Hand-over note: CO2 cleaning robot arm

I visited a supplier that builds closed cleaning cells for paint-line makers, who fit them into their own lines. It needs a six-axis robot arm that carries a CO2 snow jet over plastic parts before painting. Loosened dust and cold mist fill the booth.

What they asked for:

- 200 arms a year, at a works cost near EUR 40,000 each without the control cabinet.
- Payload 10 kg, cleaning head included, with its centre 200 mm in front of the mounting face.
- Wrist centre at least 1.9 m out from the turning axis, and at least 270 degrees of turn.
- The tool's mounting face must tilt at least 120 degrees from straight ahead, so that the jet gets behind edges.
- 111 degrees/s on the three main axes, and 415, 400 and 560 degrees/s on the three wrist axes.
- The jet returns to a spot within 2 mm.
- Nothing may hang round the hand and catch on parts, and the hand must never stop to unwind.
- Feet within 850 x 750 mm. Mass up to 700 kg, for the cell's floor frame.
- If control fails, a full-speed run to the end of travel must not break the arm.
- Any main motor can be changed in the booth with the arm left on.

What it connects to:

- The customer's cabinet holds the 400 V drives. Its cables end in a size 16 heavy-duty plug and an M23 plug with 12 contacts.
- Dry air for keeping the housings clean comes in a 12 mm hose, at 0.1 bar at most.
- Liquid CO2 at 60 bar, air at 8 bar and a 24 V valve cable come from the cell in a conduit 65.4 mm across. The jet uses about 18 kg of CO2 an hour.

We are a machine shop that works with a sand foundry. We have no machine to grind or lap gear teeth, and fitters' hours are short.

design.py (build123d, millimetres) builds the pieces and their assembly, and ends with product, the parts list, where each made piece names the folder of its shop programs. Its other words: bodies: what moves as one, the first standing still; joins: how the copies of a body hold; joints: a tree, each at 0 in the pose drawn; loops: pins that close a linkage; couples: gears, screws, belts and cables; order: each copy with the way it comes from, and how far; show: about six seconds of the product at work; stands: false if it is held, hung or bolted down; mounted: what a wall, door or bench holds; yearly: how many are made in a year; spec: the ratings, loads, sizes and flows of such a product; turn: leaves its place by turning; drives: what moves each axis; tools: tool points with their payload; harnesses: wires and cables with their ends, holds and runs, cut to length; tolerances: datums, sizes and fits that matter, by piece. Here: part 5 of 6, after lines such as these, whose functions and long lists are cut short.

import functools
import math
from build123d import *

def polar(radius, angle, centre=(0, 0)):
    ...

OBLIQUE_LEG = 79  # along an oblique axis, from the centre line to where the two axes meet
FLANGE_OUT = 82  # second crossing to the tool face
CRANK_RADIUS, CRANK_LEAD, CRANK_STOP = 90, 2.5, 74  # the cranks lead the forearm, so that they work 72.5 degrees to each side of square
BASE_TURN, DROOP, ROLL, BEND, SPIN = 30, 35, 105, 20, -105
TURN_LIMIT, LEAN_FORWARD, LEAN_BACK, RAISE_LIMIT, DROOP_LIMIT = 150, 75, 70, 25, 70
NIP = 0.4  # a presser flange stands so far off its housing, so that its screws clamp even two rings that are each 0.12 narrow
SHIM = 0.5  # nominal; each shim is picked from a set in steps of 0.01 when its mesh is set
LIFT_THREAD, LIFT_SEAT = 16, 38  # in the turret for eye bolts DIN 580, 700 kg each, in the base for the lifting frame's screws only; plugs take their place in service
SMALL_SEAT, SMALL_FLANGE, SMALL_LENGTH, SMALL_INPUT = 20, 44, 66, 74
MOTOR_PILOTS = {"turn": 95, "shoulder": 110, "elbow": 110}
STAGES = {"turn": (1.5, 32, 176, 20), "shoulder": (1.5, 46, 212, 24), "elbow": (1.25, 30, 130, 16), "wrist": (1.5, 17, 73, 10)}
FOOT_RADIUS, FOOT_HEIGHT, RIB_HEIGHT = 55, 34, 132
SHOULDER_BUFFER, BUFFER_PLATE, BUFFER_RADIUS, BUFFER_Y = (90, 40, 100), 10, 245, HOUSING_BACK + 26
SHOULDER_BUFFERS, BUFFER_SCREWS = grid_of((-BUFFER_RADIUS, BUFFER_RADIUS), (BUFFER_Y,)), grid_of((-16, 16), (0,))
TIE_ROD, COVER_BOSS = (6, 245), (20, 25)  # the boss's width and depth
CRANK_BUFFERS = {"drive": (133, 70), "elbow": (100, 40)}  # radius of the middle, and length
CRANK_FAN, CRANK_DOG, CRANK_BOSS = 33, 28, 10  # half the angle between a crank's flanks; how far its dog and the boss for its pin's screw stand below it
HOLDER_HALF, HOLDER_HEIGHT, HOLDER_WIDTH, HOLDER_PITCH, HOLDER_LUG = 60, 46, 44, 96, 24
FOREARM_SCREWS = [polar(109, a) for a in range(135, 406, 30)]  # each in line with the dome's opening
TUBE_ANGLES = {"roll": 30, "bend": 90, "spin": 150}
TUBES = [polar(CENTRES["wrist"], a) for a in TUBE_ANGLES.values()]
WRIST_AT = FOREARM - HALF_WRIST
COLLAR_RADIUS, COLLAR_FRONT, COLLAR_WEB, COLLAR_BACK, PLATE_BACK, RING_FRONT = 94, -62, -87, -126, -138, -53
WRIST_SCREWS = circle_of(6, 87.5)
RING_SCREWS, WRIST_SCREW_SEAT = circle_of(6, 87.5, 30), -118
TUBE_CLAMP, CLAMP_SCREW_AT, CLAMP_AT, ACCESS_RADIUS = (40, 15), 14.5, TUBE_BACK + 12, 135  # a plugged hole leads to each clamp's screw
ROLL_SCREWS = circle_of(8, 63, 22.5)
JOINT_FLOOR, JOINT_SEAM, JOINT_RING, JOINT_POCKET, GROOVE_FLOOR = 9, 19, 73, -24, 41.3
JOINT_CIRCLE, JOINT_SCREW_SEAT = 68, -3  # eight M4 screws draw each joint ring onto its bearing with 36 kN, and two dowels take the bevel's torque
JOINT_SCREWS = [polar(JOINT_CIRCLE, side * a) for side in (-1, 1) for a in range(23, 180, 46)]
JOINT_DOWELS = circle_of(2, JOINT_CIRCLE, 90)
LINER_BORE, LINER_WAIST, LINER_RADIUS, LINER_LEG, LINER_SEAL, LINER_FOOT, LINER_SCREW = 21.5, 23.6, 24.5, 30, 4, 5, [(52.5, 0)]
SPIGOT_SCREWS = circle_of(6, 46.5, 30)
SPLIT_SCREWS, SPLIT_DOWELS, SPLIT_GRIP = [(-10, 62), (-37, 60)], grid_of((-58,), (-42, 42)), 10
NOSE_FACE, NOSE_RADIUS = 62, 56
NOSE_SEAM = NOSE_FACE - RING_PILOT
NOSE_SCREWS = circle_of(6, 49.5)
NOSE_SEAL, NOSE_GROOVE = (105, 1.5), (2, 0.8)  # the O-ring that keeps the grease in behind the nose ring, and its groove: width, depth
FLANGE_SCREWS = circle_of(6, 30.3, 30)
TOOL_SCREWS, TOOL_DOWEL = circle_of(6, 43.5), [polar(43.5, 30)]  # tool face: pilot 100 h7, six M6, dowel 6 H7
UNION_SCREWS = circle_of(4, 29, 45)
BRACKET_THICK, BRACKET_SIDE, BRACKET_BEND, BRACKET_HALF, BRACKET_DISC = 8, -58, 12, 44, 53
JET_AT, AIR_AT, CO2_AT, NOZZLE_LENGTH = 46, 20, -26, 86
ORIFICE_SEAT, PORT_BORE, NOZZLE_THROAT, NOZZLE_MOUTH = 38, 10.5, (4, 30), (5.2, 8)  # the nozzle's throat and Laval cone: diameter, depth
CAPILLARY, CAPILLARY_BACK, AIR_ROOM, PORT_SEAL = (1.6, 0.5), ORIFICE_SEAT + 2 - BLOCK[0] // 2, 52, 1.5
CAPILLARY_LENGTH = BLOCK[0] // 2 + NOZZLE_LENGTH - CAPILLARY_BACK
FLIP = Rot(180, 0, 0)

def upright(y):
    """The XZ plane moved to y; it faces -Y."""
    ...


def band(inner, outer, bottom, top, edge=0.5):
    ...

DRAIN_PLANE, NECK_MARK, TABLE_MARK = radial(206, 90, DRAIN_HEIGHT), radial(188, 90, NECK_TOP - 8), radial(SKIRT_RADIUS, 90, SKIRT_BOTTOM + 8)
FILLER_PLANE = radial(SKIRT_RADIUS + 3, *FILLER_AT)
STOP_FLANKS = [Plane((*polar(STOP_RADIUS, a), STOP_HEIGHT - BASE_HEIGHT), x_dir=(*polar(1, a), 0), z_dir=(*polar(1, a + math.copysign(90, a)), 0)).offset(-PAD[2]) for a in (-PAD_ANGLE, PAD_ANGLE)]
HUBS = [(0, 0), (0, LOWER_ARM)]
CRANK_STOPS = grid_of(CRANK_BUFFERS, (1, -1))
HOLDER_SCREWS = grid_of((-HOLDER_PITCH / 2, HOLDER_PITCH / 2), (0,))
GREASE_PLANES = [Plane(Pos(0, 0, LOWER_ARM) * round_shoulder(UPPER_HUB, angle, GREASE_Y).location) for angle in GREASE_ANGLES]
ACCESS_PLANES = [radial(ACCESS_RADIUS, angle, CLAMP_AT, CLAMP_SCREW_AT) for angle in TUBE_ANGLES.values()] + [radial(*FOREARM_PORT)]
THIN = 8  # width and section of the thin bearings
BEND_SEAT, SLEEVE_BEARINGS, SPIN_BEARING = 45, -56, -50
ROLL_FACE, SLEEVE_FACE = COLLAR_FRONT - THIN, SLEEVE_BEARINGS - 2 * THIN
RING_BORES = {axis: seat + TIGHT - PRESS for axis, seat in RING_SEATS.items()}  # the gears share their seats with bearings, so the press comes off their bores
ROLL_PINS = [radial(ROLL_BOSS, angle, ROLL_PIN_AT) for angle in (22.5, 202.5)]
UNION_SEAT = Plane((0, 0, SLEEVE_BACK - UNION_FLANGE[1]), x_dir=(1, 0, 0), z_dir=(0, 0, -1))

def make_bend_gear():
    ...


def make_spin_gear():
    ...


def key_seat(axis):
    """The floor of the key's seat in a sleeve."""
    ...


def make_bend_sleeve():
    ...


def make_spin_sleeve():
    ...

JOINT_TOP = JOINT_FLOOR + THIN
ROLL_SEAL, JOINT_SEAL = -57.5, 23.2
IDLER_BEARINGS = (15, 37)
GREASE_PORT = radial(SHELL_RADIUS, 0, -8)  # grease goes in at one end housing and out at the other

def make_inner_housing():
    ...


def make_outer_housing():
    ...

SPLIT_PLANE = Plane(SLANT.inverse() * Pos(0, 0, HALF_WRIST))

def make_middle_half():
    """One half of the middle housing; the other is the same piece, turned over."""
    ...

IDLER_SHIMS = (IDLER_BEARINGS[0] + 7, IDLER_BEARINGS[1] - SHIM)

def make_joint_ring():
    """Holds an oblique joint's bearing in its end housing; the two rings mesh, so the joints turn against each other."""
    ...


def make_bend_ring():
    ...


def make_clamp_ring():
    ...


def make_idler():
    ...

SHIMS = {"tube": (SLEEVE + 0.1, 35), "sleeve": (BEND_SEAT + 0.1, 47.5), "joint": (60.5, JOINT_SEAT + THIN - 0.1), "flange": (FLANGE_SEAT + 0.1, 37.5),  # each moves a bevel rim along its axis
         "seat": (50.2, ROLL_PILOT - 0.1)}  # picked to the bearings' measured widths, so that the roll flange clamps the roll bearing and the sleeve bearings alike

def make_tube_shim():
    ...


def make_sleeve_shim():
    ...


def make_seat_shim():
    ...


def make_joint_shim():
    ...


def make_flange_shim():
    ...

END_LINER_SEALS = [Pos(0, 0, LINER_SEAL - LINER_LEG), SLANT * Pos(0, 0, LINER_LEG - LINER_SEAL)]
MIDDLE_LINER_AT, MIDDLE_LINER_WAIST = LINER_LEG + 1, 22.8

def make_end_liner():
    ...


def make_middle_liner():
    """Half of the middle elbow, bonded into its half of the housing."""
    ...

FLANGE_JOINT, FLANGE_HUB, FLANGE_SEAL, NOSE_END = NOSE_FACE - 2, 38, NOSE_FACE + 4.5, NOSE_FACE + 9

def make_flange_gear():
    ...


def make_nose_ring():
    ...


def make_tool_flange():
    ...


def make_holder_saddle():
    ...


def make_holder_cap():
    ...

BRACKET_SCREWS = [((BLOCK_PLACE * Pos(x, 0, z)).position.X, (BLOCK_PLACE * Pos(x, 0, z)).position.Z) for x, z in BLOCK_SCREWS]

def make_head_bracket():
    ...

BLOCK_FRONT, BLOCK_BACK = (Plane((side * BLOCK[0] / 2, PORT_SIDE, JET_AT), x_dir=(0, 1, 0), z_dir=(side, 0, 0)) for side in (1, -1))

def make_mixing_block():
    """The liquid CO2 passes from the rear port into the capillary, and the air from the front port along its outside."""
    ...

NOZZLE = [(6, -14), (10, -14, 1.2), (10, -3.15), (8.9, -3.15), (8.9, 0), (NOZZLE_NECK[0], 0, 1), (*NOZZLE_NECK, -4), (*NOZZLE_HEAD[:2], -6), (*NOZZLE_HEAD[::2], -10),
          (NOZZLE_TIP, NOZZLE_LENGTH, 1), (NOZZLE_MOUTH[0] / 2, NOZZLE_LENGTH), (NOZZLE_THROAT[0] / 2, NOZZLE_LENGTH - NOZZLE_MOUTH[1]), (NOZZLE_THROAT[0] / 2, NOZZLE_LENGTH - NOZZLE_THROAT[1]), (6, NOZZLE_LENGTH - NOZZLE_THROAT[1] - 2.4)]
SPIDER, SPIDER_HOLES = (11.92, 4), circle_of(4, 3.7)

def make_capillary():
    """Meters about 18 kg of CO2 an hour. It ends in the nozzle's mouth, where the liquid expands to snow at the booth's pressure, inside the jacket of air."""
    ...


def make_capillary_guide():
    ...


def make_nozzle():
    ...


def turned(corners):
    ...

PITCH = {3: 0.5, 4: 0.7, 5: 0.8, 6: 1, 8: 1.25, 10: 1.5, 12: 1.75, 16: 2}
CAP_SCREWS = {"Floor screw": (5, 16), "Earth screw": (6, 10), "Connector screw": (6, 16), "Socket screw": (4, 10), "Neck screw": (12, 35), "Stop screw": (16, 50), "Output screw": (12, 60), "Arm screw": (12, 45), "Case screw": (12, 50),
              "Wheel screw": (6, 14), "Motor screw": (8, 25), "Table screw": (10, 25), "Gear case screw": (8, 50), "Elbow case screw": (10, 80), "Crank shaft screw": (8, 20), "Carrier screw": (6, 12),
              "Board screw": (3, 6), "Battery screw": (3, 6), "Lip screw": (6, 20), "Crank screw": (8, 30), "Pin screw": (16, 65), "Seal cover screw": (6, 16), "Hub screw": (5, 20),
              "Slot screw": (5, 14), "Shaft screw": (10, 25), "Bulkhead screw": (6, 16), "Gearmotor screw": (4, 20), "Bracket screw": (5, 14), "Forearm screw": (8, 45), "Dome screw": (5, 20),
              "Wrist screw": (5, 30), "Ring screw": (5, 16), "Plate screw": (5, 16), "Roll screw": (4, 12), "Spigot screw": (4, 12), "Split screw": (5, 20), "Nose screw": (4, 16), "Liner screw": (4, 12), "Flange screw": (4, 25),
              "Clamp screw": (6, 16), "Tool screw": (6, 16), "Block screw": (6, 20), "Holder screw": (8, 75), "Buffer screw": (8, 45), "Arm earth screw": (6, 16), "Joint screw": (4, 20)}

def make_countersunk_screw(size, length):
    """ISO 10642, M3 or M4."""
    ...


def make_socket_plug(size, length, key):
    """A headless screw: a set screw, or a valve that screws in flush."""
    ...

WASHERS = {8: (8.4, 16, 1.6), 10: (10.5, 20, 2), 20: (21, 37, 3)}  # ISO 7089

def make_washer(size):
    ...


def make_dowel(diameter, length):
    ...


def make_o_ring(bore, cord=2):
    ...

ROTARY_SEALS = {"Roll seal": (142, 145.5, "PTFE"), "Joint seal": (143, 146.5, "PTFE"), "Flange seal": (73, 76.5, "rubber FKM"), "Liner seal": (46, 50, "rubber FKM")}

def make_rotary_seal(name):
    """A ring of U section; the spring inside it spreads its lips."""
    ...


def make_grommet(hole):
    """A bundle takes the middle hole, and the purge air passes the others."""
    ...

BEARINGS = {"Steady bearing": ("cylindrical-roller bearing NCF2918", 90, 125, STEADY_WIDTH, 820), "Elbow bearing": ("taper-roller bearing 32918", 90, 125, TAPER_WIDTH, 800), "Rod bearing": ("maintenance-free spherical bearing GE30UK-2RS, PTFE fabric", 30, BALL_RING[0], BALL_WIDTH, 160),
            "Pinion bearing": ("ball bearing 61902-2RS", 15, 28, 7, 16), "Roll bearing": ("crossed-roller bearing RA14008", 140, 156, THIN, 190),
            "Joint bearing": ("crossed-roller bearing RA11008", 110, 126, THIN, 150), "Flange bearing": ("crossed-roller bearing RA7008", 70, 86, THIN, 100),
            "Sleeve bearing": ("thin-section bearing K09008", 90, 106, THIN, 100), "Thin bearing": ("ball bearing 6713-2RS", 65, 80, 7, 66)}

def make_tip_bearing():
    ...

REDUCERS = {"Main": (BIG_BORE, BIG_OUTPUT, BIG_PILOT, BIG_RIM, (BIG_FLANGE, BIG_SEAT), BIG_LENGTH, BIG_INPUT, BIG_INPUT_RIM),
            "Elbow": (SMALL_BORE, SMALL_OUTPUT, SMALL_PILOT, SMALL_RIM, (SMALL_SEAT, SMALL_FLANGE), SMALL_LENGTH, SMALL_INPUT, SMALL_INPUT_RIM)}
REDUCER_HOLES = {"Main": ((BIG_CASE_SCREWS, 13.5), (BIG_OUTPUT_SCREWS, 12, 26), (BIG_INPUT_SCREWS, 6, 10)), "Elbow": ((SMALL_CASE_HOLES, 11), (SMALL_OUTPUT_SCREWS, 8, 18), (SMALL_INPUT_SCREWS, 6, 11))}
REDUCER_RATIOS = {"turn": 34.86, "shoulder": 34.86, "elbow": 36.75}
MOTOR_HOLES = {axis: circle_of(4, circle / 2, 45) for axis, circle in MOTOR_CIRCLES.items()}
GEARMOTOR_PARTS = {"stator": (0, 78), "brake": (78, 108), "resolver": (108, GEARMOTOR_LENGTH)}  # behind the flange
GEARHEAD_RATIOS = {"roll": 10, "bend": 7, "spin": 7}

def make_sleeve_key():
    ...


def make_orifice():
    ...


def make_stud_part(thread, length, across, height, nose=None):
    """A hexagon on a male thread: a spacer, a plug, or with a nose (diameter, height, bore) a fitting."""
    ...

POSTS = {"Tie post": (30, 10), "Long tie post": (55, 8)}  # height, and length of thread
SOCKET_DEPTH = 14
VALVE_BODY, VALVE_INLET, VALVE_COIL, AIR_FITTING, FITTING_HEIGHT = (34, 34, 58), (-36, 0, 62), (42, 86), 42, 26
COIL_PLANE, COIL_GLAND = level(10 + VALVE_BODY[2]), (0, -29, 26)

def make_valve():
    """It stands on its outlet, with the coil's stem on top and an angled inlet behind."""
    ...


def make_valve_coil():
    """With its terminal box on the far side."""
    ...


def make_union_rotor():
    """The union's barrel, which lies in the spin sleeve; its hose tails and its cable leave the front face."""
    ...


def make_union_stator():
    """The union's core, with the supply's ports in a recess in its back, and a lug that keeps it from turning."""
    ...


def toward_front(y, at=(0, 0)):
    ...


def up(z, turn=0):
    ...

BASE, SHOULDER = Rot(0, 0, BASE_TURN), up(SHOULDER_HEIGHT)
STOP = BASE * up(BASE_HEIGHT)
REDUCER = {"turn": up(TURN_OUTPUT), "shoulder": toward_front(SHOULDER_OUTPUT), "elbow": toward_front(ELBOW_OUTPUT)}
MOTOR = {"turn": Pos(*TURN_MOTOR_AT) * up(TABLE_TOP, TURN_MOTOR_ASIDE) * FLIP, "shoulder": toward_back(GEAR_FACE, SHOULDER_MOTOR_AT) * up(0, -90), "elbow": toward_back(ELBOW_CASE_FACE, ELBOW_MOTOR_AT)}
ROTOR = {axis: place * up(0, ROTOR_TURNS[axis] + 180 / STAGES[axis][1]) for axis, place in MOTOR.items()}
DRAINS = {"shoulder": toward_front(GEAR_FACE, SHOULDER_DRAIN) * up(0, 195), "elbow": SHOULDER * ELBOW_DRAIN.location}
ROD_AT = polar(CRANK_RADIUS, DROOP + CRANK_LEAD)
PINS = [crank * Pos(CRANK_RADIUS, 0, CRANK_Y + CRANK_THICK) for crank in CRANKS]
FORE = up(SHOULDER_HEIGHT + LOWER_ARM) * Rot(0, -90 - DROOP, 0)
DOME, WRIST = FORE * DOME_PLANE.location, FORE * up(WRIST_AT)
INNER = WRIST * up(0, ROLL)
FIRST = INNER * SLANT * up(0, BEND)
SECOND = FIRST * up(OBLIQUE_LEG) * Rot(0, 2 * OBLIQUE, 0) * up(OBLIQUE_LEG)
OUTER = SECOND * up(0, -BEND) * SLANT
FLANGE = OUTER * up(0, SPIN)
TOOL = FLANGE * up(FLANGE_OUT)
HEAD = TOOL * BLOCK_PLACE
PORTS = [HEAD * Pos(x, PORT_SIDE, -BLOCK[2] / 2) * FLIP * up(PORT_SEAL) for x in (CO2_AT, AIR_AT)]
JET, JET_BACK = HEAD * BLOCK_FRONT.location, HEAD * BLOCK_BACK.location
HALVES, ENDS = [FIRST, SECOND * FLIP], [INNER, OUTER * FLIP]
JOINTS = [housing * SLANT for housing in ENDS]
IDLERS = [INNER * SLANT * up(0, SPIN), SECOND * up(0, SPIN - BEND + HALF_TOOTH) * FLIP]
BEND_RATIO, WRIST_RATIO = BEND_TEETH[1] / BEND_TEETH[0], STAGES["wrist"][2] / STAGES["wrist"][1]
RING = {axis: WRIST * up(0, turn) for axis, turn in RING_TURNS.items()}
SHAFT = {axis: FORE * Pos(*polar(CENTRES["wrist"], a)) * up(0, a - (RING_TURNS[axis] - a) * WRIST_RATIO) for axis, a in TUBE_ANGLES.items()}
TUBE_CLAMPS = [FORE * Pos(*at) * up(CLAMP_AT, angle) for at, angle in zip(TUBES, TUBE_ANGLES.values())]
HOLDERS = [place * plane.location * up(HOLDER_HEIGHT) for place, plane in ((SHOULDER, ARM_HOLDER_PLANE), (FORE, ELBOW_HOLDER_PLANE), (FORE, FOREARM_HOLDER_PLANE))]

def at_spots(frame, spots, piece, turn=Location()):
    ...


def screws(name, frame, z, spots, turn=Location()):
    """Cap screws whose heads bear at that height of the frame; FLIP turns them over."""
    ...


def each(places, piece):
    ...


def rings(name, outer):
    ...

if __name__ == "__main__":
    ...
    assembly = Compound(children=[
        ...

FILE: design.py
        WRIST * up(SLEEVE_BEARINGS) * make_sleeve_shim(),  # Sleeve shim-1
        WRIST * up(SLEEVE_FACE - SHIM) * make_seat_shim(),  # Seat shim-1
        *each([*(half * up(z) for half in HALVES for z in IDLER_SHIMS), WRIST * up(SPIN_BEARING - 7 - SHIM)], make_tube_shim()),  # Tube shim
        *each([joint * up(JOINT_TOP) for joint in JOINTS], make_joint_shim()),  # Joint shim
        OUTER * up(NOSE_FACE - THIN - SHIM) * make_flange_shim(),  # Flange shim-1
        *screws("Roll screw", INNER, ROLL_FACE - 4, ROLL_SCREWS, FLIP),  # Roll screw
        RING["bend"] * make_bend_gear(),  # Bend gear-1
        RING["bend"] * make_bend_sleeve(),  # Bend sleeve-1
        RING["spin"] * make_spin_gear(),  # Spin gear-1
        RING["spin"] * make_spin_sleeve(),  # Spin sleeve-1
        RING["spin"] * make_union_rotor(),  # Union rotor-1
        WRIST * make_union_stator(),  # Union stator-1
        *at_spots(RING["spin"] * UNION_SEAT.location, UNION_SCREWS, make_countersunk_screw(3, 8)),  # Union screw
        *each([RING[axis] * key_seat(axis).location for axis in RING_BORES], make_sleeve_key()),  # Sleeve key
        INNER * make_inner_housing(),  # Inner housing-1
        WRIST * up(ROLL_SEAL) * make_rotary_seal("Roll seal"),  # Roll seal-1
        *each(JOINTS, make_joint_ring()),  # Joint ring
        *each([joint * up(JOINT_SEAL) for joint in JOINTS], make_rotary_seal("Joint seal")),  # Joint seal
        *[screw for joint in JOINTS for screw in screws("Joint screw", joint, JOINT_SCREW_SEAT, JOINT_SCREWS, FLIP)],  # Joint screw
        *each([joint * Pos(*at, JOINT_FLOOR - 6) for joint in JOINTS for at in JOINT_DOWELS], make_dowel(4, 12)),  # Joint dowel
        *each(HALVES, make_middle_half()),  # Middle half
        *[screw for half in HALVES for screw in screws("Split screw", half * SPLIT_PLANE.location, -SPLIT_GRIP, SPLIT_SCREWS, FLIP)],  # Split screw
        *at_spots(FIRST * SPLIT_PLANE.location * up(-8), SPLIT_DOWELS, make_dowel(6, 16)),  # Split dowel
        FIRST * make_bend_ring(),  # Bend ring-1
        HALVES[1] * make_clamp_ring(),  # Clamp ring-1
        *[screw for half in HALVES for screw in screws("Spigot screw", half, JOINT_FLOOR - 4, SPIGOT_SCREWS, FLIP)],  # Spigot screw
        *each(IDLERS, make_idler()),  # Idler
        *each(ENDS, make_end_liner()),  # End liner
        *[screw for joint in JOINTS for screw in screws("Liner screw", joint, JOINT_POCKET + LINER_FOOT, LINER_SCREW)],  # Liner screw
        *each(HALVES, make_middle_liner()),  # Middle liner
        *each([*(housing * at for housing in ENDS for at in END_LINER_SEALS), *(half * up(MIDDLE_LINER_AT + LINER_SEAL) for half in HALVES)], make_rotary_seal("Liner seal")),  # Liner seal
        *each([housing * GREASE_PORT.offset(-0.5).location for housing in ENDS], make_socket_plug(6, 6, 3)),  # Grease plug
        OUTER * FLIP * make_outer_housing(),  # Outer housing-1
        OUTER * up(NOSE_SEAM + (NIP - NOSE_GROOVE[1]) / 2) * make_o_ring(*NOSE_SEAL),  # Nose seal-1
        OUTER * make_nose_ring(),  # Nose ring-1
        *screws("Nose screw", OUTER, NOSE_END - 5, NOSE_SCREWS),  # Nose screw
        FLANGE * make_flange_gear(),  # Flange gear-1
        FLANGE * make_tool_flange(),  # Tool flange-1
        FLANGE * up(FLANGE_SEAL) * make_rotary_seal("Flange seal"),  # Flange seal-1
        *screws("Flange screw", FLANGE, FLANGE_OUT - 5, FLANGE_SCREWS),  # Flange screw
        *rings("Steady bearing", outer=False),  # Steady bearing inner
        *rings("Steady bearing", outer=True),  # Steady bearing outer
        *rings("Elbow bearing", outer=False),  # Elbow bearing inner
        *rings("Elbow bearing", outer=True),  # Elbow bearing outer
        *rings("Rod bearing", outer=False),  # Rod bearing inner
        *rings("Rod bearing", outer=True),  # Rod bearing outer
        *rings("Pinion bearing", outer=False),  # Pinion bearing inner
        *rings("Pinion bearing", outer=True),  # Pinion bearing outer
        *at_spots(WRIST * up(COLLAR_WEB), TUBES, make_tip_bearing()),  # Tip bearing
        *rings("Roll bearing", outer=False),  # Roll bearing inner
        *rings("Roll bearing", outer=True),  # Roll bearing outer
        *rings("Joint bearing", outer=False),  # Joint bearing inner
        *rings("Joint bearing", outer=True),  # Joint bearing outer
        *rings("Flange bearing", outer=False),  # Flange bearing inner
        *rings("Flange bearing", outer=True),  # Flange bearing outer
        *rings("Sleeve bearing", outer=False),  # Sleeve bearing inner
        *rings("Sleeve bearing", outer=True),  # Sleeve bearing outer
        *rings("Thin bearing", outer=False),  # Thin bearing inner
        *rings("Thin bearing", outer=True),  # Thin bearing outer
        TOOL * make_head_bracket(),  # Head bracket-1
        *screws("Tool screw", TOOL, BRACKET_THICK, TOOL_SCREWS),  # Tool screw
        TOOL * Pos(*TOOL_DOWEL[0], -9) * make_dowel(6, 16),  # Tool dowel-1
        TOOL * up(BRACKET_THICK) * FLIP * make_grommet(24),  # Tool grommet-1
        HEAD * make_mixing_block(),  # Mixing block-1
        *screws("Block screw", TOOL * upright(BRACKET_SIDE).location, BRACKET_THICK, BRACKET_SCREWS),  # Block screw
        JET * make_nozzle(),  # Nozzle-1
        JET * up(NOZZLE[-1][1] - SPIDER[1]) * make_capillary_guide(),  # Capillary guide-1
        JET * up(NOZZLE_LENGTH - CAPILLARY_LENGTH) * make_capillary(),  # Capillary-1
        JET_BACK * up(1 - ORIFICE_SEAT) * make_orifice(),  # Orifice-1
        JET_BACK * up(-ORIFICE_SEAT) * turned(band(5.1, 6.75, 0, 1, 0.1)),  # Orifice seal-1
        JET_BACK * up(PORT_SEAL) * make_stud_part(16, 10, 22, 6),  # Block plug-1
        *each([*PORTS, JET_BACK * up(PORT_SEAL)], turned(band(8.35, 12, -PORT_SEAL, 0, 0.1))),  # Port seal
        PORTS[0] * make_valve(),  # Valve-1
        PORTS[0] * COIL_PLANE.location * make_valve_coil(),  # Valve coil-1
        PORTS[1] * make_stud_part(16, 10, 20, 26, (17, AIR_FITTING, 6)),  # Air fitting-1
        *each(HOLDERS, make_holder_saddle()),  # Holder saddle
        *each(HOLDERS, make_holder_cap()),  # Holder cap
        *[washer for holder in HOLDERS for washer in at_spots(holder * up(HOLDER_LUG - 8), HOLDER_SCREWS, make_washer(8))],  # Holder washer
        *[screw for holder in HOLDERS for screw in screws("Holder screw", holder, HOLDER_LUG - 8 + WASHERS[8][2], HOLDER_SCREWS)],  # Holder screw
    ])


# ================ Product

WHITE, GREY, BLACK = "#eceded paint", "#b9bbbb paint", "#1d1e20 paint"
IRON, CAST_ALU, ALU, SHEET_ALU = "ductile iron", "aluminium A356", "aluminium 6061-T6", "aluminium 5052-H32"
ALLOY, CASE_STEEL, MILD, STRUCTURAL = "alloy steel 42CrMo4", "case-hardening steel 16MnCr5", "mild steel S235", "structural steel S355"
MADE = [
    (IRON, WHITE, ["Base", "Turret"]),
    (IRON, GREY, ["Turntable"]),
    ("cast iron", GREY, ["Neck", "Shoulder gear case"]),
    (CAST_ALU, GREY, ["Elbow gear case"]),
    (CAST_ALU, WHITE, ["Drive cover", "Lower arm", "Hub cover", "Elbow housing", "Elbow cover", "Forearm"]),
    (ALU, WHITE, ["Seal cover", "Gear plate", "Collar", "Collar ring"]),
    (ALU, "black anodised", ["Inner housing", "Middle half", "Outer housing", "Nose ring", "Nozzle"]),
    (ALU, "aluminium", ["Bulkhead"]),
    (ALU, "#5d5a45 hard anodised", ["Mixing block"]),
    (SHEET_ALU, WHITE, ["Service panel", "Slot plate"]),
    (SHEET_ALU, "aluminium", ["Head bracket"]),
    (MILD, "zinc steel", ["Floor plate", "Connector plate", "Board carrier", "Turn cable tube", "Elbow cable tube"]),
    (IRON, "#a9a78a paint", ["Stop block"]),
    (ALLOY, "zinc steel", ["Load ring"]),
    (STRUCTURAL, BLACK, ["Rod"]),
    (STRUCTURAL, "zinc steel", ["Cable bracket"]),
    (ALLOY, "blackened steel", ["Crank shaft", "Elbow shaft", "Drive crank", "Crank", "Crank pin", "Pin spacer", "Drive tube"]),
    (CASE_STEEL, "steel", ["Turn pinion", "Shoulder pinion", "Elbow pinion", "Turn wheel", "Shoulder wheel", "Elbow wheel", "Roll pinion", "Bend pinion", "Spin pinion", "Roll gear", "Bend gear", "Spin gear"]),
    (ALLOY, "steel", ["Bend sleeve", "Spin sleeve", "Bend ring", "Clamp ring", "Joint ring", "Idler", "Flange gear", "Roll flange", "Bend spacer", "Spin spacer"]),
    ("stainless spring steel 301", "stainless steel", [f"{place.title()} shim" for place in SHIMS]),
    ("PA12", "black plastic", ["End liner", "Middle liner"]),
    ("stainless steel 316", "stainless steel", ["Capillary"]),
    ("stainless steel 303", "stainless steel", ["Tool flange", "Capillary guide"]),
    ("acetal (POM)", "black plastic", ["Holder saddle", "Holder cap", "Hose guide"]),
    ("rubber NBR", "black rubber", [f"{place} gasket" for place in ("Floor", "Connector", "Rim", "Lip", "Hub", "Panel", "Slot", "Elbow")]),
    ("FR4", "green plastic", ["Measuring board"]),
]
MOTORS = {"turn": ("2 kW at 3000 rpm", 6.4, 6500), "shoulder": ("3 kW at 2000 rpm", 14.3, 14500), "elbow": ("1.5 kW at 2000 rpm", 7.2, 9500)}  # rating, Nm, grams; they run to 5000, 3000 and 3000 rpm
WRIST_MOTOR_TORQUE = 1.27


def bought(name, material, finish, grams, threads=()):
    return {"bought": name, "material": material, "finish": finish, "grams": grams, "threads": list(threads)}


def thread(male, size, start, end, spots=((0, 0),), pitch=None):
    return [{"male": male, "d": size, "pitch": pitch or PITCH[size], "from": [*spot, start], "to": [*spot, end]} for spot in spots]


def point(frame, *local):
    return [round(v, 3) for v in (frame * Pos(*local or (0, 0, 0))).position]


def way(frame, *local):
    return [round(v, 6) for v in (frame * Pos(*local or (0, 0, 1))).position - frame.position]


def piece_list():
    pieces = {name: {"folder": name.lower().replace(" ", "_"), "material": material, "finish": finish} for material, finish, names in MADE for name in names}
    pieces["Nozzle"]["threads"] = thread(True, 20, -14, -3, pitch=1.5)
    pieces["Mixing block"]["threads"] = [{"male": False, "d": 20, "pitch": 1.5, "from": point(BLOCK_FRONT.location), "to": point(BLOCK_FRONT.location, 0, 0, -17)}]
    pieces |= {name: {"bought": f"ISO4762 M{size}x{length}"} for name, (size, length) in CAP_SCREWS.items()}
    pieces |= {name: {"bought": standard} for name, standard in {
        "Anchor nut": "ISO4032 M20", "Anchor washer": "ISO7089 M20", "Holder washer": "ISO7089 M8", "Panel screw": "ISO10642 M4x12", "Union screw": "ISO10642 M3x8", "Grease plug": "ISO4026 M6x6", "Post nut": "ISO4032 M6", "Standoff": "STANDOFF M3x12",
        "Turret dowel": "ISO2338 10x24", "Set screw": "ISO4026 M5x5", "Collar dowel": "ISO2338 6x30", "Split dowel": "ISO2338 6x16", "Tool dowel": "ISO2338 6x16",
        "Stop dowel": "ISO2338 12x30", "Arm dowel": "ISO2338 12x30", "Buffer pin": "ISO2338 10x40", "Stop pin": "ISO2338 10x40", "Joint dowel": "ISO2338 4x12", "Lifting plug": f"ISO4026 M{LIFT_THREAD}x16",
        "Tie rod": f"ROD M{TIE_ROD[0]}x{TIE_ROD[1]}", "Tie rod nut": "DIN1587 M6", "Elbow case washer": "ISO7089 M10"}.items()}  # washers of 300 HV
    pieces |= {name: {"bought": f"ORING {MOTOR_PILOTS[axis]}x2", "material": "rubber FKM"} for name, axis in (("Turn motor seal", "turn"), ("Motor seal", "shoulder"))}
    pieces["Nose seal"] = {"bought": f"ORING {NOSE_SEAL[0]}x{NOSE_SEAL[1]}", "material": "rubber FKM"}
    pieces |= {name: {**bought(f"spring-energised rotary lip seal {groove} x {track} x 2.4, {material}", material, "black plastic", round(track / 30)), "flexible": True} for name, (groove, track, material) in ROTARY_SEALS.items()}
    pieces |= {name: bought(f"radial shaft seal {size} FKM", "rubber FKM", "black rubber", grams) for name, size, grams in (("Turn seal", "80x100x10", 50), ("Tube seal", "55x70x8", 22), ("Crank seal", "90x125x12", 120), ("Elbow seal", "100x115x9", 42))}
    for name, (kind, bore, outside, width, grams) in BEARINGS.items():
        outer = 0.28 if name == "Elbow bearing" else 0.5
        pieces |= {f"{name} {ring}": bought(f"{kind}, {bore} x {outside} x {width}", "bearing steel 100Cr6", "steel", share * grams) for ring, share in (("inner", 1 - outer), ("outer", outer))}
    for size, name, grams in (("Main", "hollow cycloidal reducer, size 200C, 34.86:1, 1960 Nm at 15 rpm", 50000), ("Elbow", "hollow cycloidal reducer, size 100C, 36.75:1, 980 Nm at 15 rpm", 19500)):
        _, (output_spots, output_thread, output_depth), (input_spots, input_thread, input_depth) = REDUCER_HOLES[size]
        top = REDUCERS[size][6]
        pieces[f"{size} reducer case"] = bought(name, "steel C45", "blackened steel", 0.33 * grams)
        pieces[f"{size} reducer output"] = bought(name, "steel C45", "steel", 0.57 * grams, thread(False, output_thread, 0, output_depth, output_spots))
        pieces[f"{size} reducer input"] = bought(name, "steel C45", "steel", 0.05 * grams, thread(False, input_thread, top, top - input_depth, input_spots))
        pieces[f"{size} reducer bearing"] = bought(name, "bearing steel 100Cr6", "steel", 0.025 * grams)
    for axis, (power, _, grams) in MOTORS.items():
        name = f"AC servo motor 400 V {power}, with 24 V brake and resolver"
        pieces |= {f"{axis.title()} motor {part}": bought(name, "steel C45", finish, share * grams) for part, finish, share in
                   (("stator", BLACK, 0.52), ("rotor", "steel", 0.24), ("brake", "dark grey paint", 0.16), ("resolver", BLACK, 0.08))}
    for axis, ratio in GEARHEAD_RATIOS.items():
        name = f"AC servo motor 400 V 400 W with {ratio}:1 planetary gearbox, 24 V brake and resolver"
        pieces |= {f"{axis.title()} motor {part}": bought(name, "steel C45", finish, grams) for part, finish, grams in
                   (("stator", BLACK, 1700), ("output", "steel", 290), ("brake", "dark grey paint", 450), ("resolver", BLACK, 160))}
    union = "rotary union 50 x 95, endless, 250 rpm, with hose tails and leads on its rotor: one passage for liquid CO2 at 100 bar, one for air at 10 bar, and a slip ring of three 2 A ways"
    valve = "solenoid valve for liquid CO2, 24 V 10 W, 100 bar, with filter"
    return pieces | {
        "Anchor stud": bought("bonded floor anchor M20", "steel C45", "zinc steel", 140, thread(True, 20, 0, FOOT_HEIGHT + 24, pitch=2.5)),
        "Elbow shim": bought("shim ring DIN 988, 90 x 110 x 0.5, picked to set the preload", "spring steel", "steel", 12),
        "Sealing disc": bought("sheet-steel sealing ring for taper-roller bearing 32918, sealing on the cup", "spring steel", "zinc steel", 27),
        "Grease nipple": bought("grease nipple DIN 71412, M10 x 1 taper", "steel C45", "zinc steel", 8, thread(True, 10, 0, -7, pitch=1)),
        "Grease relief": bought("grease relief valve M10 x 1 taper, opens at 0.1 bar", "steel C45", "zinc steel", 8, thread(True, 10, 0, -7, pitch=1)),
        "Crank dowel": bought("hardened dowel pin ISO 8734, 8 m6 x 30", "bearing steel 100Cr6", "steel", 12),
        "Shoulder drain fitting": bought("swivel elbow push-in fitting 12 mm, M16 x 1.5, FKM seals", "brass C360", "chrome", 70, thread(True, 16, 0, -10, pitch=1.5)),
        "Elbow drain fitting": bought("push-in fitting 12 mm, M16 x 1.5 taper, FKM seals", "brass C360", "chrome", 50, thread(True, 16, 0, -10, pitch=1.5)),
        "Drain valve": bought("manual bulkhead oil drain valve M20 x 1.5 with a 12 mm push-in inlet", "brass C360", "chrome", 90, thread(True, 20, 0, -13, pitch=1.5)),
        "Tube clamp": bought("slit clamping collar 20 x 40 x 15", "steel C45", "blackened steel", 100,
                             [{"male": False, "d": 6, "pitch": 1, "from": [-0.8, CLAMP_SCREW_AT, 0], "to": [-13, CLAMP_SCREW_AT, 0]}]),
        "Roll pin": bought("spring pin ISO 8752, 4 x 8", "spring steel", "blackened steel", 0.5),
        **{name: bought("taper screw plug DIN 906, M16 x 1.5", "steel C45", "zinc steel", 12, thread(True, 16, 0, -10, pitch=1.5)) for name in ("Drain plug", "Filler plug")},
        "Access plug": bought("taper screw plug DIN 906, M10 x 1", "steel C45", WHITE, 4, thread(True, 10, 0, -8, pitch=1)),
        "Block plug": bought("screw plug M16 x 1.5, 100 bar", "brass C360", "brass", 38, thread(True, 16, 0, -10, pitch=1.5)),
        "Port seal": bought("copper sealing ring 16.7 x 24 x 1.5", "copper", "copper", 3),
        "Orifice seal": bought("copper sealing ring DIN 7603, 10 x 13.5 x 1", "copper", "copper", 0.5),
        **{name: bought(f"split cable grommet 50, holes {hole} and 3 x 7", "rubber NBR", "black rubber", grams) for name, hole, grams in (("Cable grommet", 17, 36), ("Tool grommet", 24, 31))},
        "Tip bearing": bought("drawn-cup needle bearing HK0808, 8 x 12 x 8", "bearing steel 100Cr6", "steel", 3),
        "Tube pin": bought("spring pin ISO 8752, 5 x 20", "spring steel", "blackened steel", 2),
        "Sleeve key": bought("parallel key DIN 6885, 5 x 5 x 10", "steel C45", "steel", 2),
        "Stop pad": bought("polyurethane spring block 50 x 50 x 63 with a pin hole, 95 Shore A, 1.7 kN/mm", "TPU", "#b9b68c plastic", 190),
        "Tie rod seal": bought("bonded sealing washer M6, 6.7 x 11 x 1", "steel C45", "zinc steel", 0.4),
        **{f"Union {part}": bought(union, "stainless steel 303", "stainless steel", grams) for part, grams in (("rotor", 330), ("stator", 270))},
        "Shoulder buffer": bought("polyurethane block buffer 90 x 40 x 100, 1.26 kN/mm, on a 10 mm steel plate with two M8 threads", "TPU", "#c9c48f plastic", 700, thread(False, 8, 0, BUFFER_PLATE + 2, BUFFER_SCREWS)),
        **{f"{crank.title()} buffer": bought(f"polyurethane spring block 40 x 50 x {length} with a pin hole, 92 Shore A", "TPU", "#c9c48f plastic", 2.4 * length) for crank, (_, length) in CRANK_BUFFERS.items()},
        "Purge outlet": bought("screw-in non-return valve M12 x 1.5, opens at 0.05 bar", "brass C360", "chrome", 10, thread(True, 12, 0, -14, pitch=1.5)),
        "Orifice": bought("screw-in orifice M10 x 1, bore 1, with a solder socket for 1.6 mm tube", "brass C360", "brass", 10, thread(True, 10, 0, -10, pitch=1)),
        "Screw plug": bought("sealing screw plug M12 x 1.5", "steel C45", "zinc steel", 25, thread(True, 12, 0, -12, pitch=1.5)),
        **{name: bought(f"stand-off cable tie mount M6 x {height}", "steel C45", "zinc steel", 0.7 * height, thread(True, 6, 0, -length)) for name, (height, length) in POSTS.items()},
        "Power socket": bought("heavy-duty panel socket, size 16, modular, 400 V: crimp contacts 4 x 40 A, 8 x 16 A and 24 x 10 A, and two leading earth contacts on the frame", "aluminium A380", "grey paint", 290),
        "Signal socket": bought("M23 panel socket, 12 contacts, M20 x 1.5", "brass C360", "chrome", 60, thread(True, 20, 0, -SOCKET_DEPTH, pitch=1.5)),
        "Purge fitting": bought("push-in air fitting 12 mm, M20 x 1.5", "brass C360", "chrome", 70, thread(True, 20, 0, -10, pitch=1.5)),
        "Air fitting": bought("push-in air fitting 8 mm with non-return valve, M16 x 1.5", "brass C360", "brass", 70, thread(True, 16, 0, -10, pitch=1.5)),
        "Valve": bought(valve, "brass C360", "chrome", 330, thread(True, 16, 0, -10, pitch=1.5)),
        "Valve coil": bought(valve, "PA6", "black plastic", 220),
        "Battery": bought("primary lithium battery pack 3.6 V 17 Ah with protection diode, fuse and leads", "ABS", "#27408b plastic", 135),
    }


def named(text):
    """Copies from a list such as "Base, Neck screw 1-16, Stop pad 2"; a bare name is its first copy."""
    copies = []
    for item in text.split(", "):
        name, _, last = item.rpartition(" ")
        first, _, end = last.partition("-")
        copies += [f"{name}-{k}" for k in range(int(first), int(end or first) + 1)] if first.isdigit() else [f"{item}-1"]
    return copies


def fixed_parts(axes):
    return ", ".join(f"{axis.title()} motor {part}" for axis in axes for part in GEARMOTOR_PARTS)


BODIES = {name: named(text) for name, text in {
    "base": "Base",
    "turret": "Turntable, Turn seal, Table screw 1-12, Turret dowel 1-4, Filler plug, Screw plug 1-2, Turret, Lifting plug 5-6, Shoulder buffer 1-2, Buffer screw 1-4, Shoulder drain fitting, Elbow drain fitting, Drain valve 1-2, "
              "Rim gasket, Lip gasket, Drive cover, Lip screw 1-4, Tie rod 1-8, Tie rod seal 1-8, Tie rod nut 1-8, Turn motor seal, Elbow case washer 1-7, Main reducer case 1-2, Main reducer bearing 1-4, Case screw 1-24, "
              "Elbow reducer case, Elbow reducer bearing 1-2, Motor seal 1-2, Motor screw 1-12, Shoulder gear case, Gear case screw 1-8, Elbow gear case, Elbow case screw 1-7, Tube seal, Board carrier, Carrier screw 1-3, Standoff 1-6, "
              "Measuring board, Board screw 1-6, Battery, Battery screw 1-2, Post nut 1-3, Tie post 1-4, Long tie post 3, " + fixed_parts(MOTORS),
    "turn input": "Main reducer input 1, Turn wheel, Wheel screw 1-6",
    "shoulder input": "Main reducer input 2, Shoulder wheel, Wheel screw 7-12",
    "elbow input": "Elbow reducer input, Elbow wheel, Wheel screw 13-18",
    **{f"{axis} rotor": f"{axis.title()} motor rotor, {axis.title()} pinion, Set screw {k}" for k, axis in enumerate(MOTORS, 1)},
    "lower arm": "Lower arm, Main reducer output 2, Arm screw 1-12, Hub gasket 1-2, Hub cover 1-2, Hub screw 1-12, Panel gasket, Service panel, Panel screw 1-6, Slot gasket, Slot plate, Slot screw 1-2, Tie post 5-6, Seal cover, Seal cover screw 1-6, "
                 "Load ring, Arm dowel, Buffer pin 1-4, Drive buffer 1-2, Elbow buffer 1-2, Grease nipple, Grease relief, Arm earth screw, "
                 "Crank seal, Elbow seal, Steady bearing outer, Elbow bearing outer 1-2, Holder saddle 1, Holder cap 1, Holder washer 1-2, Holder screw 1-2",
    "crank": "Crank shaft, Elbow reducer output, Crank shaft screw 1-16, Elbow cable tube, Cable grommet, Steady bearing inner, Drive crank, Crank screw 1-9, Crank dowel 1-3, Crank pin 1, Pin spacer 1, Pin screw 1, Rod bearing inner 1",
    "rod": "Rod, Rod bearing outer 1-2",
    "forearm": "Elbow housing, Elbow shaft, Sealing disc, Elbow shim, Shaft screw 1-12, Elbow bearing inner 1-2, Crank, Crank screw 10-18, Crank dowel 4-6, Crank pin 2, Pin spacer 2, Pin screw 2, Rod bearing inner 2, Elbow gasket, Elbow cover, Dome screw 1-6, Bulkhead, "
               "Bulkhead screw 1-6, Cable bracket, Bracket screw 1-2, Gearmotor screw 1-12, Forearm, Forearm screw 1-10, Access plug 1-4, Purge outlet, Hose guide, Union stator, Gear plate, Plate screw 1-3, Collar dowel 1-2, Collar, Collar ring, Ring screw 1-6, "
               "Wrist screw 1-6, Pinion bearing outer 1-3, Tip bearing 1-3, Roll bearing outer, Thin bearing outer 1, Holder saddle 2-3, Holder cap 2-3, Holder washer 3-6, Holder screw 3-6, " + fixed_parts(TUBE_ANGLES),
    **{f"{axis} shaft": f"{axis.title()} pinion, {axis.title()} motor output, Drive tube {k}, Tube clamp {k}, Clamp screw {k}, Tube pin {k}, Pinion bearing inner {k}" for k, axis in enumerate(TUBE_ANGLES, 1)},
    "inner wrist": "Inner housing, End liner 1, Liner screw 1, Liner seal 1-2, Grease plug 1, Joint shim 1, Roll flange, Roll pin 1-2, Roll gear, Roll screw 1-8, Roll seal, Roll bearing inner, Sleeve bearing outer 1-2, Joint ring 1, Joint seal 1, Joint screw 1-8, Joint dowel 1-2, Seat shim, Joint bearing outer 1",
    "bend sleeve": "Bend sleeve, Sleeve shim, Bend spacer, Bend gear, Sleeve key 1, Sleeve bearing inner 1-2, Thin bearing outer 2",
    "spin sleeve": "Spin sleeve, Union rotor, Union screw 1-4, Tube shim 5, Spin spacer, Spin gear, Sleeve key 2, Thin bearing inner 1-2",
    "middle wrist": "Middle half 1-2, Middle liner 1-2, Liner seal 5-6, Split screw 1-4, Split dowel 1-2, Bend ring, Clamp ring, Spigot screw 1-12, Joint bearing inner 1-2, Thin bearing outer 3-6",
    "first idler": "Idler 1, Tube shim 1-2, Thin bearing inner 3-4",
    "second idler": "Idler 2, Tube shim 3-4, Thin bearing inner 5-6",
    "outer wrist": "Outer housing, End liner 2, Liner screw 2, Liner seal 3-4, Grease plug 2, Joint shim 2, Joint ring 2, Joint seal 2, Joint screw 9-16, Joint dowel 3-4, Joint bearing outer 2, Nose seal, Nose ring, Nose screw 1-6, Flange bearing outer",
    "flange": "Tool flange, Flange gear, Flange shim, Flange seal, Flange screw 1-6, Flange bearing inner, Head bracket, Tool screw 1-6, Tool dowel, Tool grommet, Mixing block, Block screw 1-2, Nozzle, "
              "Capillary, Capillary guide, Orifice, Orifice seal, Block plug, Port seal 1-3, Valve, Valve coil, Air fitting, Long tie post 2",
}.items()}


def hinge(name, on, moves, frame, z=0, **more):
    return {"name": name, "type": "hinge", "on": on, "moves": moves, "at": point(frame, 0, 0, z), "axis": way(frame), **more}


WRIST_TURNS = [-360, 360]  # the wrist's joints and the rotary union are endless

HINGES = [
    hinge("turn", "base", "turret", REDUCER["turn"], range=[BASE_TURN - TURN_LIMIT, BASE_TURN + TURN_LIMIT]),
    # Shoulder and elbow also limit each other: buffers in the lower arm end their difference at 71.5 and 76.5 degrees, and at full back lean the wrist must be raised off the turret
    hinge("shoulder", "turret", "lower arm", toward_front(0), range=[-LEAN_BACK, LEAN_FORWARD], after={"elbow": -DROOP}),
    hinge("elbow", "turret", "crank", toward_front(0), range=[-DROOP - RAISE_LIMIT, DROOP_LIMIT - DROOP]),
    hinge("elbow pivot", "lower arm", "forearm", toward_front(0, HUBS[1])),
    hinge("rod", "crank", "rod", PINS[0], 10),
    hinge("roll", "forearm", "inner wrist", WRIST, range=WRIST_TURNS),
    hinge("bend", "inner wrist", "middle wrist", FIRST, OBLIQUE_LEG, range=WRIST_TURNS),
    hinge("second bend", "middle wrist", "outer wrist", SECOND, range=WRIST_TURNS),
    hinge("spin", "outer wrist", "flange", OUTER, FLANGE_OUT, range=WRIST_TURNS),
    *(hinge(f"{axis} input", "turret", f"{axis} input", REDUCER[axis], SMALL_INPUT) for axis in MOTORS),
    *(hinge(f"{axis} rotor", "turret", f"{axis} rotor", MOTOR[axis] * FLIP) for axis in MOTORS),
    *(hinge(f"{axis} shaft", "forearm", f"{axis} shaft", SHAFT[axis], WRIST_AT + COLLAR_BACK) for axis in TUBE_ANGLES),
    # The bend sleeve runs in the inner wrist, the spin sleeve in that sleeve and the gear plate, and both idlers in the middle wrist; their angles count from the bodies named
    hinge("bend sleeve", "forearm", "bend sleeve", WRIST, SLEEVE_BEARINGS, range=[limit * BEND_RATIO for limit in WRIST_TURNS]),
    hinge("spin sleeve", "inner wrist", "spin sleeve", WRIST, SLEEVE_BEARINGS, range=WRIST_TURNS),
    hinge("first idler", "inner wrist", "first idler", FIRST, IDLER_BEARINGS[1], range=WRIST_TURNS),
    hinge("second idler", "outer wrist", "second idler", SECOND, -IDLER_BEARINGS[1], range=WRIST_TURNS),
]


def couple(follows, drive, ratio, between, **more):
    return {"follows": follows, "drive": drive, "ratio": ratio, "between": named(between), **more}


COUPLES = [
    couple("turn input", "turn", -REDUCER_RATIOS["turn"], "Main reducer input 1, Main reducer output 1", unit=True),
    couple("shoulder input", "shoulder", REDUCER_RATIOS["shoulder"], "Main reducer input 2, Main reducer output 2", unit=True),
    couple("elbow input", "elbow", REDUCER_RATIOS["elbow"], "Elbow reducer input, Elbow reducer output", unit=True),
    *(couple(f"{axis} rotor", f"{axis} input", -STAGES[axis][2] / STAGES[axis][1], f"{axis.title()} pinion, {axis.title()} wheel") for axis in MOTORS),
    couple("roll shaft", "roll", -WRIST_RATIO, "Roll pinion, Roll gear"),
    couple("second bend", "bend", -1, "Joint ring 2, Joint ring 1"),
    # The wrist is a differential: the bend and spin motors turn by the roll as well as by their own axes
    couple("bend sleeve", "bend", BEND_RATIO, "Bend sleeve, Bend ring"),
    couple("second idler", "spin", 1, "Idler 2, Flange gear"),
    couple("first idler", "second idler", 1, "Idler 1, Idler 2"),
    couple("spin sleeve", "first idler", 1, "Spin sleeve, Idler 1"),
    *(couple(f"{axis} shaft", f"{axis} sleeve", -WRIST_RATIO, f"{axis.title()} pinion, {axis.title()} gear") for axis in RING_BORES),
]


def drive_list():
    """Rated torque is the motor's, through the gearing and its losses, or the reducer's if that is less; the controller limits the peak."""
    drives = []
    # The reducers' ratings are those at the axes' top speed of 18.5 rpm
    for axis, reducer, peak in (("turn", 1840, 2000), ("shoulder", 1840, 3000), ("elbow", 920, 1200)):
        ratio = REDUCER_RATIOS[axis] * STAGES[axis][2] / STAGES[axis][1]
        rated = min(round(0.8 * MOTORS[axis][1] * ratio, -1), reducer)
        drives.append({"joint": axis, "by": named(f"{axis.title()} motor stator, {axis.title()} motor rotor"), "rated": rated, "peak": peak, "speed": 111, "brake": True})
    for axis, bevels, peak, speed in (("roll", 1, 80, 415), ("bend", BEND_RATIO, 80, 400), ("spin", 1, 45, 560)):
        rated = round(0.85 * WRIST_MOTOR_TORQUE * GEARHEAD_RATIOS[axis] * WRIST_RATIO * bevels)
        drives.append({"joint": axis, "by": named(f"{axis.title()} motor stator, {axis.title()} motor output"), "rated": rated, "peak": peak, "speed": speed, "brake": True,
                       **({} if axis == "roll" else {"with": "roll"})})
    return drives


def put(text, side=None, travel=60, **more):
    """A step of the order: what is put, and the side that it comes from."""
    return {"put": [text] if text.startswith("@") else named(text), **({"from": side, "travel": travel} if side else {}), **more}


def group(name, *steps):
    return {"group": name, "steps": list(steps)}


def bearing(name, k, side, travel=60):
    return put(f"{name} inner {k}, {name} outer {k}", side, travel)


def sideways(name, frame, spots, lift, spread):
    """Screws that are brought in from the side, each over its hole, and then go down it."""
    return [put(f"{name} {k}", path=[way(frame, 0, 0, lift), way(frame, spread * x, spread * y, 0)]) for k, (x, y) in enumerate(spots, 1)]


def against(direction):
    return [-v for v in direction]


ABOVE, BELOW, NEAR, FAR = [0, 0, 1], [0, 0, -1], [0, -1, 0], [0, 1, 0]
AHEAD, BEHIND = way(FORE), against(way(FORE))


def motor_group(axis, seal):
    name, k, shaft = axis.title(), list(MOTORS).index(axis) + 1, way(MOTOR[axis])
    return group(f"{axis} motor", put(f"{fixed_parts([axis])}, {name} motor rotor"), put(f"{name} pinion", shaft), put(f"Set screw {k}", way(ROTOR[axis], 0, 1, 0)), put(seal, shaft))


def turn_motor_steps():
    """The motor goes in over the shelf of the finished turret, and comes out the same way."""
    return [motor_group("turn", "Turn motor seal"), put("@turn motor", path=[[0, 0, 146], [0, -22, 0], [0, 0, 46], [0, -240, 0]]),
            *(put(f"Motor screw {k}", path=[[0, 0, 30], way(MOTOR["turn"], (0.5 if y > 0 else 0.9) * x, 0, 0), [0, 0, 130], way(MOTOR["turn"], 0, 200, 0)]) for k, (x, y) in enumerate(MOTOR_HOLES["turn"], 1))]


def pedestal_steps():
    return [
        put("Base"), put("Lifting plug 1-4", ABOVE, 130), put("Neck", ABOVE), put("Neck screw 1-16", ABOVE, 110), put("Drain plug", way(BASE * DRAIN_PLANE.location), 40), put("Turn cable tube", ABOVE, 100),
        group("turn reducer", put("Main reducer case 1, Main reducer output 1, Main reducer input 1, Main reducer bearing 1-2"), put("Turn wheel", ABOVE), put("Wheel screw 1-6", ABOVE),
              put("Turntable", ABOVE, 100), put("Case screw 1-12", BELOW, 100)),
        put("Stop dowel 1-2", ABOVE, 100), put("Stop block", ABOVE, 100), put("Stop screw 1-4", ABOVE, 190),
        *(put(f"Stop {part} {k}", way(STOP * flank.location), 40) for part in ("pin", "pad") for k, flank in enumerate(STOP_FLANKS, 1)),
        put("@turn reducer", ABOVE, 180), put("Output screw 1-12", BELOW, 230), put("Turn seal", ABOVE), put("Filler plug", way(FILLER_PLANE.location), 80), put("Turret dowel 1-2, Long tie post 3", ABOVE),
        put("Long tie post", BELOW, 160),
    ]


def turret_steps():
    return [
        put("Turret"), put("Lifting plug 5-6", ABOVE), put("Shoulder buffer 1-2", FAR, 180), put("Buffer screw 1-4", BELOW, 180), put("Drain valve 1-2", FAR, 180),
        put("Main reducer case 2, Main reducer output 2, Main reducer input 2, Main reducer bearing 3-4", FAR, 220), put("Case screw 13-24", FAR, 200), put("Shoulder wheel", path=[[0, -40, 0], [0, 0, 45], [0, -330, 0]]),
        put("Wheel screw 7-12", NEAR, 360), put("Turret dowel 3-4", NEAR, 380),
        put("Shoulder gear case", path=[[0, -40, 0], [0, 0, 68], [0, -330, 0]]), put("Gear case screw 1-8", NEAR, 380), put("Screw plug 1", NEAR, 320), put("Shoulder drain fitting", path=[[0, -40, 0], [0, 0, 68], [0, -330, 0]]),
        group("carrier", put("Board carrier"), put("Standoff 1-6", FAR), put("Tie post 1-3", NEAR), put("Post nut 1-3", FAR), put("Measuring board", NEAR, 100), put("Board screw 1-6", NEAR, 100),
              put("Battery", NEAR, 100), put("Battery screw 1-2", NEAR, 100)),
        put("@carrier", path=[[0, -9, 0], [0, 0, 12], [-110, 0, 0], [0, -320, 0]]), put("Carrier screw 1-3", NEAR, 320),
        group("elbow reducer", put("Elbow reducer case, Elbow reducer output, Elbow reducer input, Elbow reducer bearing 1-2"), put("Elbow wheel", NEAR), put("Wheel screw 13-18", NEAR),
              put("Crank shaft", FAR), put("Crank shaft screw 1-16", FAR, 230), put("Elbow cable tube", NEAR, 150)),
        put("@elbow reducer", NEAR, 530), put("Elbow gear case", NEAR, 290), put("Elbow case washer 1-7", NEAR, 330), put("Elbow case screw 1-7", NEAR, 330), put("Tube seal, Screw plug 2, Tie post 4", NEAR, 220),
        put("Elbow drain fitting", way(DRAINS["elbow"]), 200),
        motor_group("shoulder", "Motor seal 1"), put("@shoulder motor", NEAR, 360), put("Motor screw 5-8", NEAR, 340),
        motor_group("elbow", "Motor seal 2"), put("@elbow motor", NEAR, 360), put("Motor screw 9-12", NEAR, 340),
    ]


def through_hatch(shift, angle):
    """The way out of a hub for a piece that lies at that angle, under the hatch's rim."""
    x, z = polar(-shift, angle)
    return [[0, 31, 0], [x, 0, z], [0, 90, 0]]


def arm_steps():
    shifts = {"drive": 56, "elbow": 15}
    return [
        group("lower arm", put("Lower arm"), bearing("Elbow bearing", 1, NEAR),
              group("seal cover", put("Seal cover"), put("Elbow seal", FAR)), put("@seal cover", NEAR), put("Seal cover screw 1-6", NEAR),
              put("Buffer pin 1-2", NEAR), put("Buffer pin 3-4", FAR, 130),
              *(put(f"{crank.title()} buffer {1 if side > 0 else 2}", path=through_hatch(shifts[crank], side * (CRANK_STOP + CRANK_FAN))) for crank, side in CRANK_STOPS),
              *(put(name, way(plane.location), 20) for name, plane in zip(("Grease nipple", "Grease relief"), GREASE_PLANES)),
              put("Tie post 5", path=[[0, 55, 0], [100, 0, 0], [0, 0, -200], [0, 90, 0]]), put("Tie post 6", path=[[0, 12, 0], [60, 0, 0], [0, -120, 0]])),
        put("Arm dowel", FAR), put("@lower arm", FAR, 160), put("Load ring", FAR, 120), put("Arm screw 1-12, Arm earth screw", FAR, 160), bearing("Steady bearing", 1, FAR, 120), put("Crank seal", FAR, 100),
        put("Crank dowel 1-3", FAR, 100), put("Drive crank", path=through_hatch(shifts["drive"], DROOP + CRANK_LEAD)), put("Crank screw 1-9", FAR, 100),
        group("elbow", put("Elbow housing"), put("Elbow shaft", FAR), put("Shaft screw 1-12", FAR, 130)), put("@elbow", NEAR, 120),
        bearing("Elbow bearing", 2, FAR, 110), put("Sealing disc", FAR, 100), put("Elbow shim", FAR, 100), put("Crank dowel 4-6", FAR, 100),
        put("Crank", path=through_hatch(shifts["elbow"], DROOP + CRANK_LEAD)), put("Crank screw 10-18", FAR, 100),
        group("rod", put("Rod"), bearing("Rod bearing", 1, NEAR), bearing("Rod bearing", 2, NEAR), put("Pin spacer 1-2", NEAR)), put("@rod", path=[[-ROD_AT[0], 0, 0], [0, 0, 1150]]),
        put("Crank pin 1-2", FAR, 80), put("Pin screw 1-2", FAR, 100), put("Slot gasket", ABOVE), put("Slot plate", ABOVE), put("Slot screw 1-2", ABOVE),
        group("forearm", *forearm_steps()), put("@forearm", AHEAD, 260),
        *[put(f"Forearm screw {k}", path=[way(FORE, 0, 0, -200), way(FORE, -0.1 * x, -0.1 * y, 0), way(FORE, 0, 0, -220)]) for k, (x, y) in enumerate(FOREARM_SCREWS, 1)],
    ]


def forearm_steps():
    """The wrist goes on first; each motor is then led into its tube by itself, in sight through the bulkhead's vents, and clamped."""
    return [
        put("Forearm"), put("Hose guide", AHEAD), put("Purge outlet", FAR, 20), group("wrist", *wrist_steps()), put("@wrist", AHEAD, 760), *sideways("Wrist screw", WRIST, WRIST_SCREWS, 97, 1),
        *(step for k, clamp in enumerate(TUBE_CLAMPS, 1) for step in (group(f"clamp {k}", put(f"Tube clamp {k}"), put(f"Clamp screw {k}", way(clamp, 1, 0, 0), 30)), put(f"@clamp {k}", BEHIND, 100))),
        put("Bulkhead", BEHIND), put("Bulkhead screw 1-6", BEHIND),
        *(put(f"{fixed_parts([axis])}, {axis.title()} motor output", BEHIND, 240) for axis in TUBE_ANGLES), put("Gearmotor screw 1-12", BEHIND, 160),
        *(put(f"Access plug {k}", way(FORE * plane.location), 20) for k, plane in enumerate(ACCESS_PLANES, 1)), put("Cable bracket", BEHIND, 140), put("Bracket screw 1-2", BEHIND, 270),
    ]


def wrist_steps():
    across, mouths, front = way(FIRST * SPLIT_PLANE.location), [against(way(half)) for half in HALVES], way(OUTER)
    steps = [group(f"half {k}", put(f"Middle half {k}"), put(f"Middle liner {k}", against(mouth), 80), put(f"Liner seal {k + 4}", mouth)) for k, mouth in enumerate(mouths, 1)]
    steps += [put("@half 1"), put("Split dowel 1-2", across), put("@half 2", across), put("Split screw 1-2", against(across), 110), put("Split screw 3-4", across, 110)]
    for k, (mouth, ring, housing, frame) in enumerate(zip(mouths, ("Bend ring", "Clamp ring"), ("Inner housing", "Outer housing"), ENDS), 1):
        steps += [group(f"idler {k}", put(f"Idler {k}"), put(f"Tube shim {2 * k - 1}", mouth), put(f"Tube shim {2 * k}", against(mouth)), bearing("Thin bearing", 2 * k + 1, mouth), bearing("Thin bearing", 2 * k + 2, against(mouth))),
                  put(f"@idler {k}", mouth),
                  group(f"joint {k}", put(f"Joint ring {k}"), put(f"Joint dowel {2 * k - 1}-{2 * k}", mouth), put(f"Joint seal {k}", against(mouth)), put(f"Joint shim {k}", mouth), bearing("Joint bearing", k, mouth)), put(f"@joint {k}", mouth),
                  put(ring, mouth), put(f"Spigot screw {6 * k - 5}-{6 * k}", mouth),
                  group(f"liner {k}", put(f"End liner {k}"), put(f"Liner seal {2 * k - 1}", against(way(frame))), put(f"Liner seal {2 * k}", against(mouth))),
                  group(f"housing {k}", put(housing), put(f"@liner {k}", against(mouth), 80), put(f"Liner screw {k}", against(mouth), 80), put(f"Grease plug {k}", way(frame, 1, 0, 0), 20)),
                  put(f"@housing {k}", mouth), put(f"Joint screw {8 * k - 7}-{8 * k}", mouth, 110)]
    return steps + [
        put("Flange gear", front, 70), put("Flange shim", front), bearing("Flange bearing", 1, front), put("Nose seal", front), put("Nose ring", front), put("Nose screw 1-6", front),
        group("flange", put("Tool flange"), put("Flange seal", against(front))), put("@flange", front), put("Flange screw 1-6", front), put("Tool dowel", front),
        put("Roll seal", BEHIND), put("Collar ring", BEHIND), bearing("Roll bearing", 1, BEHIND), put("Bend sleeve", BEHIND), put("Sleeve shim", BEHIND, 70), bearing("Sleeve bearing", 1, BEHIND, 70), bearing("Sleeve bearing", 2, BEHIND),
        put("Seat shim", BEHIND), put("Bend spacer", BEHIND), put("Sleeve key 1", way(RING["bend"], 1, 0, 0), 70),
        group("roll gear", put("Roll flange"), put("Roll gear", BEHIND), *(put(f"Roll pin {k}", way(INNER * plane.location), 30) for k, plane in enumerate(ROLL_PINS, 1))), put("@roll gear", BEHIND), put("Roll screw 1-8", BEHIND),
        group("spin sleeve", put("Spin sleeve"), put("Tube shim 5", AHEAD), bearing("Thin bearing", 2, AHEAD), put("Sleeve key 2", way(RING["spin"], 1, 0, 0), 20), put("Spin gear", BEHIND), put("Spin spacer", BEHIND),
              bearing("Thin bearing", 1, BEHIND)),
        group("collar", put("Collar"), put("Tip bearing 1-3, Collar dowel 1-2", BEHIND)),
        put("@collar", BEHIND, 70), *sideways("Ring screw", WRIST, RING_SCREWS, 22, 1), put("Bend gear", BEHIND, 130), put("@spin sleeve", BEHIND, 200),
        # Each pinion takes its bearing on the press, and then slides through the teeth of the ring gears that lie behind its own
        *(step for k, axis in enumerate(TUBE_ANGLES, 1) for step in (group(f"{axis} pinion", put(f"{axis.title()} pinion"), bearing("Pinion bearing", k, BEHIND, 80)), put(f"@{axis} pinion", BEHIND))),
        put("Gear plate", BEHIND, 80), put("Plate screw 1-3", BEHIND, 90),
        put("Union rotor, Union stator", BEHIND, 160), put("Union screw 1-4", BEHIND, 80),
        *(step for k, shaft in enumerate(SHAFT.values(), 1) for step in (put(f"Drive tube {k}", BEHIND), put(f"Tube pin {k}", way(shaft, 1, 0, 0), 22))),
    ]
